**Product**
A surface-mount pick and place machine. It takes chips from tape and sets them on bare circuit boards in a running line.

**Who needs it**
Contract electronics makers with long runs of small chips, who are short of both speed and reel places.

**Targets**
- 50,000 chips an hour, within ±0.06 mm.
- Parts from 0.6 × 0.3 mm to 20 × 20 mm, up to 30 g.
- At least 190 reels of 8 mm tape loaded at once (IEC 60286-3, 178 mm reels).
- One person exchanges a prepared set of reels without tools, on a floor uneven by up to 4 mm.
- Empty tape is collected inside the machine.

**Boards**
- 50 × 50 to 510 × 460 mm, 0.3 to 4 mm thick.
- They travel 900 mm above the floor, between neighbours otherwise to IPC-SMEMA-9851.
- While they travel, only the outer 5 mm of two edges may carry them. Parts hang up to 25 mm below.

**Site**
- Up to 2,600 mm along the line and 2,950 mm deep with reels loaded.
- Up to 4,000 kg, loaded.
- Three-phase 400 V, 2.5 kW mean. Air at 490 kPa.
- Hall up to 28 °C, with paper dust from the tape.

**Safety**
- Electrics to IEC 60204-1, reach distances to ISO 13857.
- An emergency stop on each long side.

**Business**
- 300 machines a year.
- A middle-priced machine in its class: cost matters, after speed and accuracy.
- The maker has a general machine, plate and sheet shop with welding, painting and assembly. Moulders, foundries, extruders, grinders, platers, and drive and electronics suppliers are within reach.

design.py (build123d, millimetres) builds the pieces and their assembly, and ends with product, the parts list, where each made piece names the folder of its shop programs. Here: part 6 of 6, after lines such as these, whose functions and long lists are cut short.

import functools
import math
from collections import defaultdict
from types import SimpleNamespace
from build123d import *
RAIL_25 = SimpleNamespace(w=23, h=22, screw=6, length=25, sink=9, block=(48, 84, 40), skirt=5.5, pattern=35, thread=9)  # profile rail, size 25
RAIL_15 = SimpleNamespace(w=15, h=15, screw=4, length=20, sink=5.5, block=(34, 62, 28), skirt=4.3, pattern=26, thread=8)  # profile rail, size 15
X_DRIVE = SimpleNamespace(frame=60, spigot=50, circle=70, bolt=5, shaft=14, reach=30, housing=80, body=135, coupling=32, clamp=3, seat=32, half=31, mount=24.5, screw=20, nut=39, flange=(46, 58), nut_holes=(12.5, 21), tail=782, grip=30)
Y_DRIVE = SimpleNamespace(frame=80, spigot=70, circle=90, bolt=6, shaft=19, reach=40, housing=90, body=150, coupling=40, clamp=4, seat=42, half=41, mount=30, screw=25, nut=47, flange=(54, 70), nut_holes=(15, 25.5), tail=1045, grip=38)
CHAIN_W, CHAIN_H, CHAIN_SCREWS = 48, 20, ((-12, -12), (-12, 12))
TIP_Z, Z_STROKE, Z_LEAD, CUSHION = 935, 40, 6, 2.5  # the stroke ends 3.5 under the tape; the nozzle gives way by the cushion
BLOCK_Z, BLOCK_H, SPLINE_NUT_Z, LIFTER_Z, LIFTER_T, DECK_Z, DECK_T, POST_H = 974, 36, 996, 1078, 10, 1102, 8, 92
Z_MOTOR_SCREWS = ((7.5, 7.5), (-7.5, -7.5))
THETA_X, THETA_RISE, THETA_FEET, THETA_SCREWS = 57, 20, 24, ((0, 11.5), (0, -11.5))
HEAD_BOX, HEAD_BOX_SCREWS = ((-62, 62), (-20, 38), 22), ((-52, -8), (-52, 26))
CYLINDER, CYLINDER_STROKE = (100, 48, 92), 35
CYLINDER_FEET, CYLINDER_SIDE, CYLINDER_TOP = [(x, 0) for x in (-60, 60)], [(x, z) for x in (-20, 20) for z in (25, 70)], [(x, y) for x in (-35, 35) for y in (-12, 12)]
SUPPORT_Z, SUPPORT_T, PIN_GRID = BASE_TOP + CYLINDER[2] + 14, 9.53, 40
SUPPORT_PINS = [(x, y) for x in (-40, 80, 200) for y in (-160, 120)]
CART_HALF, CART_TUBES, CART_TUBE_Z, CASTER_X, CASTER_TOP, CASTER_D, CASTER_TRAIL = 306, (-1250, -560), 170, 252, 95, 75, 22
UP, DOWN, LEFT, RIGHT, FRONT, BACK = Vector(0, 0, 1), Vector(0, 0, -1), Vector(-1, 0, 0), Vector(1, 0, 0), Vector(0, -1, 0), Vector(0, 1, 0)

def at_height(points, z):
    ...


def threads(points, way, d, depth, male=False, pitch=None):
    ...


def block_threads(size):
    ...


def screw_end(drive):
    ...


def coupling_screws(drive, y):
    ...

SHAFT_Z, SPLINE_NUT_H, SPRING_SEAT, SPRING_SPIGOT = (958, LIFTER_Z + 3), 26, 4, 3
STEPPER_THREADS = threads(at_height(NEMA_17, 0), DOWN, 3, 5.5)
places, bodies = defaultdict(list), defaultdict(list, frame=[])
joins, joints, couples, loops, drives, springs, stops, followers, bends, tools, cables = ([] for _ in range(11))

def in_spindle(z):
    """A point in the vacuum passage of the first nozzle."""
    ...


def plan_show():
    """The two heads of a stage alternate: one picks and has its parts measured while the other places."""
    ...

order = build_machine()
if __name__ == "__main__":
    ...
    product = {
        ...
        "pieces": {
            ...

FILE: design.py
            "Controller": {"bought": "industrial computer with motion, vision, stepper and I/O cards 24 V 150 W", "finish": "light grey paint", "grams": 14000, "material": "steel"},
            "Vacuum pump": {"bought": "dry vane vacuum pump 200 V 400 W with filter", "finish": "dark grey paint", "grams": 26000, "material": "cast iron"},
            "Power chassis": {"folder": "power_chassis", "material": "mild steel S235", "finish": "zinc steel"},
            "Breaker": {"bought": "three-pole earth-leakage breaker 400 V 10 A, curve D", "finish": "light grey plastic", "grams": 600, "material": "PA6-GF30"},
            "Contactor": {"bought": "three-pole contactor 25 A, coil 24 V", "finish": "dark grey plastic", "grams": 450, "material": "PA6-GF30"},
            "Safety relay": {"bought": "two-channel safety relay 24 V", "finish": "#e6b800 plastic", "grams": 300, "material": "PA6"},
            "Mains inlet": {"bought": "mains terminal box 400 V 25 A with cord grip and earth stud", "finish": "light grey plastic", "grams": 220, "material": "PA6-GF30"},
            "Power supply": {"bought": "power supply 200 V to 24 V 40 A, with electronic fuses on its two outputs", "finish": "aluminium", "grams": 2400, "material": "aluminium"},
            "Load supply": {"bought": "power supply 200 V to 24 V 40 A, with electronic fuses on its five outputs", "finish": "aluminium", "grams": 2400, "material": "aluminium"},
            "Base fan": {"bought": "fan 140 x 51, 24 V 24 W, 400 m3/h free, 180 Pa, with finger guard and alarm output", "finish": "black paint", "grams": 650, "material": "aluminium"},
            "Filter guard": {"bought": "air inlet filter for a 140 fan, with finger guard, washable 30 ppi mat and snap-on cap", "finish": "black plastic", "grams": 50, "material": "PA6"},
            "Filter mat": {"bought": "air inlet filter for a 140 fan, with finger guard, washable 30 ppi mat and snap-on cap", "finish": "black rubber", "grams": 3, "material": "foam"},
            "Filter cap": {"bought": "air inlet filter for a 140 fan, with finger guard, washable 30 ppi mat and snap-on cap", "finish": "black plastic", "grams": 20, "material": "PA6"},
            "Air regulator": {"bought": "filter regulator 1/4 with gauge, pressure switch and bracket", "finish": "#2f4258 plastic", "grams": 450, "material": "aluminium"},
            "Dump valve": {"bought": "two-channel monitored safety dump valve 1/4, 24 V, with soft start", "finish": "#2f4258 plastic", "grams": 1100, "material": "aluminium"},
            "Y frame": {"folder": "y_frame", "material": "structural steel S355", "finish": "dark grey paint"},
            "Frame dowel": {"bought": "ISO2338 8x30"},
            "Screw guard": {"folder": "screw_guard", "material": "steel DC01", "finish": "#1b1c20 paint"},
            "Y rail": {"bought": "profile rail guide size 25, 1580 long, with four blocks", "finish": "steel", "grams": 5000, "material": "steel"},
            "X rail": {"bought": "profile rail guide size 15, 780 long, with two blocks", "finish": "steel", "grams": 1060, "material": "steel"},
            "Width rail": {"bought": "profile rail guide size 15, 510 long, with one block", "finish": "steel", "grams": 740, "material": "steel"},
            "Y block": {"bought": "profile rail guide size 25, 1580 long, with four blocks", "finish": "steel", "grams": 510, "material": "steel", "threads": block_threads(RAIL_25)},
            "X block": {"bought": "profile rail guide size 15, 780 long, with two blocks", "finish": "steel", "grams": 180, "material": "steel", "threads": block_threads(RAIL_15)},
            "Width block": {"bought": "profile rail guide size 15, 510 long, with one block", "finish": "steel", "grams": 180, "material": "steel", "threads": block_threads(RAIL_15)},
            "Y stop": {"folder": "y_stop", "material": "aluminium 6061-T6", "finish": "aluminium"},
            "X stop": {"folder": "x_stop", "material": "aluminium 6061-T6", "finish": "aluminium"},
            "Buffer": {"bought": "elastomer barrel buffer 28 x 26, 42 J over 13 mm, with M8 stud", "finish": "#d98a2b rubber", "grams": 22, "material": "TPU", "threads": threads([(0, 0, 0)], DOWN, 8, 12, True)},
            "Bumper post": {"folder": "bumper_post", "material": "aluminium 6061-T6", "finish": "aluminium"},
            "Bumper stud": {"bought": "ROD M8x30"},
            "Limit sensor": {"bought": "inductive limit sensor 24 V, side-sensing, 2.5 mm range, normally closed", "finish": "black plastic", "grams": 20, "material": "PBT-GF30"},
            "X motor housing": {"folder": "x_motor_housing", "material": "aluminium 6061-T6", "finish": "aluminium"},
            "Y motor housing": {"folder": "y_motor_housing", "material": "aluminium 6061-T6", "finish": "aluminium"},
            "Bearing cap": {"folder": "bearing_cap", "material": "aluminium 6061-T6", "finish": "aluminium"},
            "Thrust bearing outer ring": {"bought": "angular contact bearing pair 7002 DF", "finish": "steel", "grams": 45, "material": "steel"},
            "Thrust bearing inner ring": {"bought": "angular contact bearing pair 7002 DF", "finish": "steel", "grams": 25, "material": "steel"},
            "Sleeve bearing outer ring": {"bought": "shielded ball bearing 6701", "finish": "steel", "grams": 2, "material": "steel"},
            "Sleeve bearing inner ring": {"bought": "shielded ball bearing 6701", "finish": "steel", "grams": 1, "material": "steel"},
            "Tail bearing outer ring": {"bought": "BEARING 6002"},
            "Tail bearing inner ring": {"bought": "BEARING 6002"},
            "Lock nut": {"bought": "precision lock nut M15 x 1", "finish": "blackened steel", "grams": 22, "material": "steel", "threads": threads([(0, 0, 0)], UP, 15, 10, pitch=1)},
            "X tail block": {"folder": "x_tail_block", "material": "aluminium 6061-T6", "finish": "aluminium"},
            "Y tail block": {"folder": "y_tail_block", "material": "aluminium 6061-T6", "finish": "aluminium"},
            "X nut holder": {"folder": "x_nut_holder", "material": "aluminium 6061-T6", "finish": "aluminium"},
            "Y nut holder": {"folder": "y_nut_holder", "material": "aluminium 6061-T6", "finish": "aluminium"},
            "X ball screw": {"bought": "ground ball screw 20 x 40 with preloaded nut", "finish": "steel", "grams": 1800, "material": "steel", "threads": screw_end(X_DRIVE)},
            "Y ball screw": {"bought": "ground ball screw 25 x 40 with preloaded nut", "finish": "steel", "grams": 3700, "material": "steel", "threads": screw_end(Y_DRIVE)},
            "X ball nut": {"bought": "ground ball screw 20 x 40 with preloaded nut", "finish": "steel", "grams": 380, "material": "steel"},
            "Y ball nut": {"bought": "ground ball screw 25 x 40 with preloaded nut", "finish": "steel", "grams": 620, "material": "steel"},
            "X coupling": {"bought": "clamping disc coupling 32, bores 14 and 12", "finish": "aluminium", "grams": 60, "material": "aluminium", "threads": threads(coupling_screws(X_DRIVE, -0.6), FRONT, 3, 8)},
            "Y coupling": {"bought": "clamping disc coupling 40, bores 19 and 12", "finish": "aluminium", "grams": 100, "material": "aluminium", "threads": threads(coupling_screws(Y_DRIVE, -0.6), FRONT, 4, 10)},
            "X motor": {"bought": "AC servomotor 600 W 200 V, 1.9 N m, 3000 rpm, 60 frame, with battery-less multi-turn absolute encoder", "finish": "black paint", "grams": 1500, "material": "steel"},
            "Y motor": {"bought": "AC servomotor 1 kW 200 V, 3.2 N m, 3000 rpm, 80 frame, with battery-less multi-turn absolute encoder", "finish": "black paint", "grams": 2500, "material": "steel"},
            "X motor rotor": {"bought": "AC servomotor 600 W 200 V, 1.9 N m, 3000 rpm, 60 frame, with battery-less multi-turn absolute encoder", "finish": "steel", "grams": 550, "material": "steel"},
            "Y motor rotor": {"bought": "AC servomotor 1 kW 200 V, 3.2 N m, 3000 rpm, 80 frame, with battery-less multi-turn absolute encoder", "finish": "steel", "grams": 1100, "material": "steel"},
            "Drive shoe": {"folder": "drive_shoe", "material": "aluminium 6061-T6", "finish": "aluminium"},
            "Idle shoe": {"folder": "idle_shoe", "material": "aluminium 6061-T6", "finish": "aluminium"},
            "X beam": {"folder": "x_beam", "material": "aluminium 6061-T6", "finish": "aluminium"},
            "Lower chain bracket": {"bought": "end bracket for a 16 x 48 cable chain", "finish": "dark grey plastic", "grams": 9, "material": "PA6-GF30"},
            "Upper chain bracket": {"bought": "end bracket with nuts for a 16 x 48 cable chain", "finish": "dark grey plastic", "grams": 9, "material": "PA6-GF30", "threads": threads(at_height(CHAIN_SCREWS, 0), UP, 4, 3)},
            "Chain spacer": {"bought": "spacer 12 x 4.3 x 10", "finish": "aluminium", "grams": 3, "material": "aluminium"},
            "Beam plug box": {"bought": "plug box for motor, encoder, signal, air and vacuum lines", "finish": "black plastic", "grams": 160, "material": "PA6-GF30"},
            "Head plate": {"folder": "head_plate", "material": "aluminium 6061-T6", "finish": "aluminium"},
            "Head block": {"folder": "head_block", "material": "aluminium 6061-T6", "finish": "aluminium"},
            "Head post": {"folder": "head_post", "material": "aluminium 6061-T6", "finish": "aluminium"},
            "Top post": {"bought": "hexagon spacer M4 x 92, male and female", "finish": "aluminium", "grams": 14, "material": "aluminium", "threads": threads([(0, 0, 0)], DOWN, 4, 16, True) + threads([(0, 0, POST_H)], DOWN, 4, 12)},
            "Motor deck": {"folder": "motor_deck", "material": "aluminium 6061-T6", "finish": "aluminium"},
            "Head top": {"folder": "head_top", "material": "aluminium 5052-H32", "finish": "aluminium"},
            "Head driver": {"bought": "ten-axis servo driver 48 V, 10 x 3 A peak, with bus, camera and serial ports", "finish": "black paint", "grams": 380, "material": "aluminium", "threads": threads(at_height(HEAD_BOX_SCREWS, 0), DOWN, 4, 8)},
            "Valve board": {"folder": "valve_board", "material": "FR4", "finish": "green"},
            "Board spacer": {"bought": "spacer 6 x 3.2 x 5", "finish": "brass", "grams": 1, "material": "brass"},
            "Valve manifold": {"bought": "manifold of eight 3/2 valves 24 V 1 W between vacuum and blow-off, with blow-off regulator and pulse valve, filters and pressure sensors", "finish": "white plastic", "grams": 380, "material": "PBT-GF30"},
            "Board camera": {"bought": "fiducial camera 24 V 4 W with lens and ring light", "finish": "black paint", "grams": 260, "material": "aluminium"},
            "Spline sleeve": {"folder": "spline_sleeve", "material": "stainless steel 303", "finish": "stainless steel"},
            "Nozzle pulley": {"bought": "timing pulley GT2, 28 teeth, bore 12", "finish": "aluminium", "grams": 4, "material": "aluminium"},
            "Theta pulley": {"bought": "timing pulley GT2, 14 teeth, bore 4", "finish": "aluminium", "grams": 2, "material": "aluminium"},
            "Theta belt": {"bought": "endless timing belt GT2, 176 long, 6 wide", "finish": "black rubber", "grams": 3, "material": "rubber CR"},
            "Theta idler stud": {"bought": "ball-bearing idler 10 x 6 on an M3 stud", "finish": "steel", "grams": 2, "material": "steel", "threads": threads([(0, 0, 0)], DOWN, 3, 6, True)},
            "Theta idler": {"bought": "ball-bearing idler 10 x 6 on an M3 stud", "finish": "steel", "grams": 3, "material": "steel"},
            "Theta bracket": {"folder": "theta_bracket", "material": "aluminium 6061-T6", "finish": "aluminium"},
            "Theta motor": {"bought": "AC servomotor 15 W 48 V, 0.048 N m, 3000 rpm, with multi-turn absolute encoder", "finish": "black paint", "grams": 110, "material": "steel", "threads": threads(at_height(THETA_SCREWS, 0), UP, 2.5, 6)},
            "Z motor": {"bought": "AC servomotor 25 W 48 V, 0.048 N m, 5000 rpm, with multi-turn absolute encoder and integral ball screw 6 x 6", "finish": "black paint", "grams": 115, "material": "steel", "threads": threads(at_height(Z_MOTOR_SCREWS, 0), UP, 2.5, 6)},
            "Theta rotor": {"bought": "AC servomotor 15 W 48 V, 0.048 N m, 3000 rpm, with multi-turn absolute encoder", "finish": "steel", "grams": 25, "material": "steel"},
            "Z screw": {"bought": "AC servomotor 25 W 48 V, 0.048 N m, 5000 rpm, with multi-turn absolute encoder and integral ball screw 6 x 6", "finish": "steel", "grams": 45, "material": "steel"},
            "Z ball nut": {"bought": "AC servomotor 25 W 48 V, 0.048 N m, 5000 rpm, with multi-turn absolute encoder and integral ball screw 6 x 6", "finish": "steel", "grams": 12, "material": "steel", "threads": threads([(0, 0, 0)], UP, 10, LIFTER_T, True, 1)},
            "Lifter": {"folder": "lifter", "material": "aluminium 6061-T6", "finish": "aluminium"},
            "Rotary joint": {"bought": "rotary vacuum joint 12 mm with ball bearings and barb", "finish": "nickel", "grams": 7, "material": "brass"},
            "Rotary joint hub": {"bought": "rotary vacuum joint 12 mm with ball bearings and barb", "finish": "steel", "grams": 3, "material": "steel", "threads": threads([(0, 0, -6)], UP, 5, 9, pitch=0.5)},
            "Spline shaft": {"bought": "hollow ball spline 5 mm with nut, light preload", "finish": "steel", "grams": 16, "material": "steel", "threads": threads([(0, 0, SHAFT_Z[1] - SHAFT_Z[0])], DOWN, 5, 9, True, 0.5)},
            "Spline nut": {"bought": "hollow ball spline 5 mm with nut, light preload", "finish": "steel", "grams": 9, "material": "steel"},
            "Return spring": {"folder": "return_spring", "material": "spring steel", "finish": "steel"},
            "Cushion spring": {"folder": "cushion_spring", "material": "spring steel", "finish": "steel"},
            "Nozzle holder": {"folder": "nozzle_holder", "material": "stainless steel 303", "finish": "stainless steel"},
            "Holder pin": {"bought": "ISO2338 2x4"},
            "Nozzle": {"folder": "nozzle", "material": "stainless steel 303", "finish": "blackened steel"},
            "Wide nozzle": {"folder": "wide_nozzle", "material": "stainless steel 303", "finish": "blackened steel"},
            "Fine nozzle": {"folder": "fine_nozzle", "material": "stainless steel 303", "finish": "blackened steel"},
            "Ceramic tip": {"bought": "antistatic zirconia nozzle tip, 0.4 across with a 0.2 bore, shank 2", "finish": "black plastic", "grams": 0.1, "material": "ceramic"},
            "Nozzle O-ring": {"bought": "ORING 3.4x1"},
            "Left conveyor rail": {"folder": "left_conveyor_rail", "material": "aluminium 6061-T6", "finish": "aluminium"},
            "Right conveyor rail": {"folder": "right_conveyor_rail", "material": "aluminium 6061-T6", "finish": "aluminium"},
            "Motor mount": {"folder": "motor_mount", "material": "aluminium 6061-T6", "finish": "aluminium"},
            "Belt strip": {"folder": "belt_strip", "material": "aluminium 6061-T6", "finish": "aluminium"},
            "Strip screw": {"bought": "shoulder screw 5 x 13, M4, with thread lock", "finish": "blackened steel", "grams": 4, "material": "steel", "threads": threads([(0, 0, 0)], DOWN, 4, 4.5, True)},
            "Clamp leg": {"folder": "clamp_leg", "material": "aluminium 6061-T6", "finish": "aluminium"},
            "Board lip": {"folder": "board_lip", "material": "stainless steel 304", "finish": "stainless steel"},
            "Board belt": {"bought": "endless elastic antistatic flat belt 4 x 0.8", "finish": "#1d7a4c rubber", "grams": 9, "material": "TPU"},
            "Set screw M3x4": {"bought": "ISO4026 M3x4"},
            "Belt wheel": {"folder": "belt_wheel", "material": "aluminium 6061-T6", "finish": "aluminium"},
            "Idler stud": {"bought": "flanged ball-bearing idler 40 x 5 on an M5 stud", "finish": "steel", "grams": 4, "material": "steel", "threads": threads([(0, 0, 0)], DOWN, 5, 10, True)},
            "Idler wheel": {"bought": "flanged ball-bearing idler 40 x 5 on an M5 stud", "finish": "white plastic", "grams": 10, "material": "acetal (POM)"},
            "Small idler stud": {"bought": "flanged ball-bearing idler 20 x 5 on an M5 stud", "finish": "steel", "grams": 4, "material": "steel", "threads": threads([(0, 0, 0)], DOWN, 5, 10, True)},
            "Small idler wheel": {"bought": "flanged ball-bearing idler 20 x 5 on an M5 stud", "finish": "white plastic", "grams": 3, "material": "acetal (POM)"},
            "Belt motor": {"bought": "closed-loop stepper motor NEMA 17, 24 V 1.7 A, 0.4 N m, with encoder", "finish": "black paint", "grams": 290, "material": "steel", "threads": STEPPER_THREADS},
            "Width motor": {"bought": "closed-loop stepper motor NEMA 17, 24 V 1.7 A, 0.4 N m, with multi-turn absolute encoder and integral lead screw Tr8 x 2", "finish": "black paint", "grams": 290, "material": "steel", "threads": STEPPER_THREADS},
            "Belt motor rotor": {"bought": "closed-loop stepper motor NEMA 17, 24 V 1.7 A, 0.4 N m, with encoder", "finish": "steel", "grams": 80, "material": "steel"},
            "Width screw": {"bought": "closed-loop stepper motor NEMA 17, 24 V 1.7 A, 0.4 N m, with multi-turn absolute encoder and integral lead screw Tr8 x 2", "finish": "steel", "grams": 260, "material": "steel"},
            "Width nut": {"bought": "closed-loop stepper motor NEMA 17, 24 V 1.7 A, 0.4 N m, with multi-turn absolute encoder and integral lead screw Tr8 x 2", "finish": "brass", "grams": 25, "material": "brass"},
            "Front stand": {"folder": "front_stand", "material": "aluminium 6061-T6", "finish": "aluminium"},
            "Rear stand": {"folder": "rear_stand", "material": "aluminium 6061-T6", "finish": "aluminium"},
            "Board sensor": {"bought": "diffuse photo sensor 24 V", "finish": "black plastic", "grams": 15, "material": "PBT-GF30"},
            "Board stopper": {"bought": "board stopper: air cylinder, bore 10, stroke 35, with 5/2 valve 24 V and board sensor", "finish": "aluminium", "grams": 130, "material": "aluminium"},
            "Stopper pin": {"bought": "board stopper: air cylinder, bore 10, stroke 35, with 5/2 valve 24 V and board sensor", "finish": "steel", "grams": 17, "material": "steel"},
            "Guided cylinder": {"bought": "guided air cylinder, bore 32, stroke 35, with 5/2 valve 24 V and two position sensors", "finish": "aluminium", "grams": 1100, "material": "aluminium"},
            "Cylinder slide": {"bought": "guided air cylinder, bore 32, stroke 35, with 5/2 valve 24 V and two position sensors", "finish": "steel", "grams": 650, "material": "steel", "threads": threads(at_height(CYLINDER_TOP, CYLINDER[2] + 14), DOWN, 6, 12)},
            "Support plate": {"folder": "support_plate", "material": "aluminium 6061-T6", "finish": "aluminium", "threads": threads(at_height(SUPPORT_PINS, 0), UP, 5, SUPPORT_T)},
            "Support pin": {"folder": "support_pin", "material": "stainless steel 303", "finish": "stainless steel", "threads": threads([(0, 0, 0)], DOWN, 5, 8, True)},
            "Circuit board": {"bought": "circuit board 330 x 400 x 1.6, to be populated", "finish": "#1f7a46 plastic", "grams": 400, "material": "FR4", "prop": True},
            "Part camera": {"bought": "line camera 24 V 25 W with lens and LED light well", "finish": "black paint", "grams": 3200, "material": "aluminium"},
            "Station post": {"folder": "station_post", "material": "aluminium 6061-T6", "finish": "aluminium"},
            "Post stud": {"bought": "ROD M6x30"},
            "Nozzle changer": {"folder": "nozzle_changer", "material": "aluminium 6061-T6", "finish": "aluminium"},
            "Nozzle keeper": {"folder": "nozzle_keeper", "material": "stainless steel 304", "finish": "stainless steel"},
            "Reject tray": {"folder": "reject_tray", "material": "acetal (POM)", "finish": "black plastic"},
            "Blade holder": {"folder": "blade_holder", "material": "aluminium 6061-T6", "finish": "aluminium"},
            "Cutter spacer": {"folder": "cutter_spacer", "material": "steel DC01", "finish": "zinc steel"},
            "Moving blade": {"folder": "moving_blade", "material": "tool steel O1", "finish": "steel"},
            "Fixed blade": {"folder": "fixed_blade", "material": "tool steel O1", "finish": "steel"},
            "Blade shim": {"bought": "laminated shim washer 18 x 6.6 x 1, peeled to set the shear gap", "finish": "brass", "grams": 2, "material": "brass"},
            "Blade back": {"folder": "blade_back", "material": "mild steel S235", "finish": "zinc steel"},
            "Blade gib": {"folder": "blade_gib", "material": "phosphor bronze", "finish": "bronze"},
            "Cutter guard": {"folder": "cutter_guard", "material": "stainless steel 304", "finish": "stainless steel"},
            "Dock block": {"folder": "dock_block", "material": "aluminium 6061-T6", "finish": "aluminium"},
            "Dock rail": {"folder": "dock_rail", "material": "structural steel S355", "finish": "blackened steel"},
            "Cart switch": {"bought": "two-channel inductive safety switch 24 V, 12 mm range", "finish": "black plastic", "grams": 40, "material": "PBT-GF30"},
            "Dock clamp": {"bought": "spring collet clamp M20 for a 12 mm pin, released by air", "finish": "blackened steel", "grams": 160, "material": "steel", "threads": threads([(0, 0, 0)], DOWN, 20, 30, True, 2.5)},
            "Floating dock clamp": {"bought": "spring collet clamp M20 for a 12 mm pin, floating 1 mm one way, released by air", "finish": "blackened steel", "grams": 160, "material": "steel", "threads": threads([(0, 0, 0)], DOWN, 20, 30, True, 2.5)},
            "Tape chute": {"folder": "tape_chute", "material": "stainless steel 304", "finish": "stainless steel"},
            "Cart side": {"folder": "cart_side", "material": "mild steel S235", "finish": "#1b1c20 paint"},
            "Cart cross tube": {"folder": "cart_cross_tube", "material": "mild steel S235", "finish": "#1b1c20 paint"},
            "Table bar": {"folder": "table_bar", "material": "mild steel S235", "finish": "#1b1c20 paint"},
            "Panel bar": {"folder": "panel_bar", "material": "mild steel S235", "finish": "#1b1c20 paint"},
            "Cart panel": {"folder": "cart_panel", "material": "steel DC01", "finish": "#1b1c20 paint"},
            "Cart tie bar": {"folder": "cart_tie_bar", "material": "aluminium 6061-T6", "finish": "#1b1c20 paint"},
            "Caster block": {"folder": "caster_block", "material": "mild steel S235", "finish": "#1b1c20 paint"},
            "Caster": {"bought": "swivel caster 75 with brake and M12 stem", "finish": "zinc steel", "grams": 420, "material": "steel", "threads": threads([(0, 0, CASTER_TOP)], UP, 12, 22, True)},
            "Caster wheel": {"bought": "swivel caster 75 with brake and M12 stem", "finish": "black plastic", "grams": 150, "material": "PA6"},
            "Bin tray": {"folder": "bin_tray", "material": "steel DC01", "finish": "#1b1c20 paint"},
            "Waste bin": {"folder": "waste_bin", "material": "ABS", "finish": "#2b2e33 plastic"},
            "Bin handle": {"bought": "tray handle 116, M4 at 96", "finish": "black plastic", "grams": 35, "material": "PA6", "threads": threads([(x, 0, 0) for x in (-48, 48)], UP, 4, 9)},
            "Skid": {"folder": "skid", "material": "aluminium 6061-T6", "finish": "aluminium"},
            "Handle socket": {"folder": "handle_socket", "material": "mild steel S235", "finish": "#1b1c20 paint"},
            "Cart handle": {"folder": "cart_handle", "material": "stainless steel 304", "finish": "chrome"},
            "Handle grip": {"bought": "ribbed end grip for 22 mm tube", "finish": "white rubber", "grams": 25, "material": "TPE"},
            "Handle band": {"bought": "cable tie 4.8 wide", "finish": "white plastic", "grams": 1, "material": "PA6", "flexible": True},
            "Tube plug": {"bought": "ribbed end plug for 22 x 3 tube", "finish": "black plastic", "grams": 3, "material": "LDPE"},
            "Rack cheek": {"folder": "rack_cheek", "material": "stainless steel 304", "finish": "stainless steel"},
            "Reel rod": {"folder": "reel_rod", "material": "aluminium 6061-T6", "finish": "aluminium"},
            "Front rod": {"folder": "front_rod", "material": "aluminium 6061-T6", "finish": "aluminium"},
            "Rack spacer": {"folder": "rack_spacer", "material": "aluminium 6061-T6", "finish": "aluminium"},
            "Feeder table": {"folder": "feeder_table", "material": "aluminium 6061-T6", "finish": "aluminium"},
            "Table screw": {"bought": "shoulder screw 16 x 30, M12, with thread lock", "finish": "blackened steel", "grams": 95, "material": "steel", "threads": threads([(0, 0, 0)], DOWN, 12, 18, True)},
            "Table roller": {"bought": "stud cam follower 22 x 18, M8", "finish": "blackened steel", "grams": 55, "material": "steel", "threads": threads([(0, 0, 0)], DOWN, 8, 14, True)},
            "Dock pin": {"bought": "tapered clamping pin 12 x 28, M8", "finish": "steel", "grams": 25, "material": "steel", "threads": threads([(0, 0, 0)], DOWN, 8, 12, True)},
            "Feeder bus rail": {"bought": "feeder bus rail 24 V 10 A, 27 fused sockets at 21 pitch", "finish": "zinc steel", "grams": 2300, "material": "aluminium"},
            "Feeder": {"bought": "motorised double tape feeder 8 mm, 24 V, two gear motors with encoders", "finish": "#94a3b4 paint", "grams": 1180, "material": "aluminium"},
            "Middle feeder": {"bought": "motorised double tape feeder 8 mm, 24 V, two gear motors with encoders", "finish": "#94a3b4 paint", "grams": 1040, "material": "aluminium"},
            "Feeder sprocket": {"bought": "motorised double tape feeder 8 mm, 24 V, two gear motors with encoders", "finish": "steel", "grams": 30, "material": "steel"},
            "Feeder motor": {"bought": "motorised double tape feeder 8 mm, 24 V, two gear motors with encoders", "finish": "steel", "grams": 40, "material": "steel"},
            "Feeder lever": {"bought": "motorised double tape feeder 8 mm, 24 V, two gear motors with encoders", "finish": "black plastic", "grams": 25, "material": "PA6"},
            "Lower reel": {"bought": "178 mm reel of 8 mm tape in its holder, lower row", "finish": "#e4e8f2 plastic", "grams": 150, "material": "PS", "prop": True},
            "Upper reel": {"bought": "178 mm reel of 8 mm tape in its holder, upper row", "finish": "#e4e8f2 plastic", "grams": 150, "material": "PS", "prop": True},
            "Button screw M4x6": {"bought": "ISO7380 M4x6"},
            "Button screw M4x6, thread lock": {"bought": "ISO7380 M4x6"},
            "Button screw M4x8": {"bought": "ISO7380 M4x8"},
            "Button screw M4x10": {"bought": "ISO7380 M4x10"},
            "Button screw M4x10, thread lock": {"bought": "ISO7380 M4x10"},
            "Button screw M4x12": {"bought": "ISO7380 M4x12"},
            "Button screw M4x12, thread lock": {"bought": "ISO7380 M4x12"},
            "Button screw M4x16": {"bought": "ISO7380 M4x16"},
            "Button screw M4x20": {"bought": "ISO7380 M4x20"},
            "Button screw M4x20, thread lock": {"bought": "ISO7380 M4x20"},
            "Button screw M5x10": {"bought": "ISO7380 M5x10"},
            "Button screw M5x12": {"bought": "ISO7380 M5x12"},
            "Button screw M5x12, thread lock": {"bought": "ISO7380 M5x12"},
            "Button screw M5x16, thread lock": {"bought": "ISO7380 M5x16"},
            "Button screw M6x16": {"bought": "ISO7380 M6x16"},
            "Button screw M6x20, thread lock": {"bought": "ISO7380 M6x20"},
            "Button screw M6x25, thread lock": {"bought": "ISO7380 M6x25"},
            "Button screw M6x30": {"bought": "ISO7380 M6x30"},
            "Button screw M6x35, thread lock": {"bought": "ISO7380 M6x35"},
            "Cap screw M2.5x10, thread lock": {"bought": "ISO4762 M2.5x10"},
            "Cap screw M2.5x12, thread lock": {"bought": "ISO4762 M2.5x12"},
            "Cap screw M3x10, thread lock": {"bought": "ISO4762 M3x10"},
            "Cap screw M3x12, thread lock": {"bought": "ISO4762 M3x12"},
            "Cap screw M3x14, thread lock": {"bought": "ISO4762 M3x14"},
            "Cap screw M4x8, thread lock": {"bought": "ISO4762 M4x8"},
            "Cap screw M4x12, thread lock": {"bought": "ISO4762 M4x12"},
            "Cap screw M4x14, thread lock": {"bought": "ISO4762 M4x14"},
            "Cap screw M4x18, thread lock": {"bought": "ISO4762 M4x18"},
            "Cap screw M4x20, thread lock": {"bought": "ISO4762 M4x20"},
            "Cap screw M4x30, thread lock": {"bought": "ISO4762 M4x30"},
            "Cap screw M4x45, thread lock": {"bought": "ISO4762 M4x45"},
            "Cap screw M4x60, thread lock": {"bought": "ISO4762 M4x60"},
            "Cap screw M5x12, thread lock": {"bought": "ISO4762 M5x12"},
            "Cap screw M5x16, thread lock": {"bought": "ISO4762 M5x16"},
            "Cap screw M5x20, thread lock": {"bought": "ISO4762 M5x20"},
            "Cap screw M5x25, thread lock": {"bought": "ISO4762 M5x25"},
            "Cap screw M5x40, thread lock": {"bought": "ISO4762 M5x40"},
            "Cap screw M5x60, thread lock": {"bought": "ISO4762 M5x60"},
            "Cap screw M6x12": {"bought": "ISO4762 M6x12"},

            "Cap screw M6x12, thread lock": {"bought": "ISO4762 M6x12"},
            "Cap screw M6x20": {"bought": "ISO4762 M6x20"},
            "Cap screw M6x20, thread lock": {"bought": "ISO4762 M6x20"},
            "Cap screw M6x25, thread lock": {"bought": "ISO4762 M6x25"},
            "Cap screw M6x35, thread lock": {"bought": "ISO4762 M6x35"},
            "Cap screw M6x40, thread lock": {"bought": "ISO4762 M6x40"},
            "Cap screw M6x45, thread lock": {"bought": "ISO4762 M6x45"},
            "Cap screw M6x50, thread lock": {"bought": "ISO4762 M6x50"},
            "Cap screw M6x65, thread lock": {"bought": "ISO4762 M6x65"},
            "Cap screw M8x20, thread lock": {"bought": "ISO4762 M8x20"},
            "Cap screw M8x25, thread lock": {"bought": "ISO4762 M8x25"},
            "Cap screw M8x30, thread lock": {"bought": "ISO4762 M8x30"},
            "Cap screw M8x35, thread lock": {"bought": "ISO4762 M8x35"},
            "Cap screw M8x70, thread lock": {"bought": "ISO4762 M8x70"},
            "Cap screw M10x80, thread lock": {"bought": "ISO4762 M10x80"},
            "Cap screw M12x60, thread lock": {"bought": "ISO4762 M12x60"},
        },
        "bodies": dict(bodies), "joins": joins, "joints": joints, "couples": couples, "loops": loops, "stops": stops, "springs": springs,
        "followers": followers, "bends": bends,
        "drives": drives, "tools": tools, "order": order,
        # Mains, 3 x 400 V 2.5 kVA with earth: inlet box, main switch, 10 A breaker, transformer with its 12 A breaker.
        # Earth goes from the inlet box to the base; units, frames and steel covers are bolted to the base on bare, masked faces.
        # 3 x 200 V 11 A from the transformer: vacuum pump and control supply; and through two contactors in series the load supply and each station's X amplifier, Y amplifier and head supply.
        # Amplifiers, 17 A peak: the Y motor and its encoder directly; the X motor, its encoder and the limit sensors through the Y chain and the beam's plug box. Both brake dynamically.
        # 48 V 10 A from the head supply, in 2 x 1.5 mm2 through both chains to the driver on the head: eight Z motors and two theta motors (4.8 A together), each with its own short lead.
        # X, Y, Z, theta and width have multi-turn absolute encoders, and need no homing.
        # The signal socket at each end goes to the controller's I/O card.
        # 24 V control, fused at 20 A and loaded with 18 A, in 2 x 4 mm2 from the power supply to the controller: board sensors, monitors, keypads and start buttons,
        # and over the bus cables the four station terminals: part camera, key switch, roof fans, tower, the two base fans (1 A each, with their alarm leads to inputs),
        # and through the chains the head driver's logic, the board camera and the valve board (1 A fuse; 5 V made on it), which switches eight valves. The head driver pulses the blow-off.
        # 24 V 40 A from the load supply, behind the contactors: 16 A in 2 x 4 mm2 to the controller's stepper and output cards (belt and width motors 13.6 A, lift and stopper valves),
        # and 6 A in 2 x 1.5 mm2 to each station terminal (cutter valve, and the cart socket for the feeders, of which eight index at a time).
        # Stop buttons, hood switches and cart switches reach the safety relay in two channels by the terminals' safe inputs. It drops both contactors and the dump valve, and so every drive.
        # Air, 490 kPa 150 L/min: regulator, dump valve, station terminals, cutters, lifts, stoppers and the heads' blow-off. Only the dock clamps' release is fed ahead of the dump valve.
        # Vacuum: pump, station terminals, chains, manifolds, hollow spindles.
        "cables": cables,
        "show": plan_show(),
        "tolerances": {"together": [["Y frame", "Frame pad"]]},
        "spec": {"size": [2350, 2690, None], "grams": 3470000, "volts": 400, "watts": 2500,
                 "flows": [{"of": "air", "bar": 0.8, "in": in_spindle(TIP_Z + 0.5), "out": in_spindle(LIFTER_Z + 18.5), "bore": 0.8}]},
    }
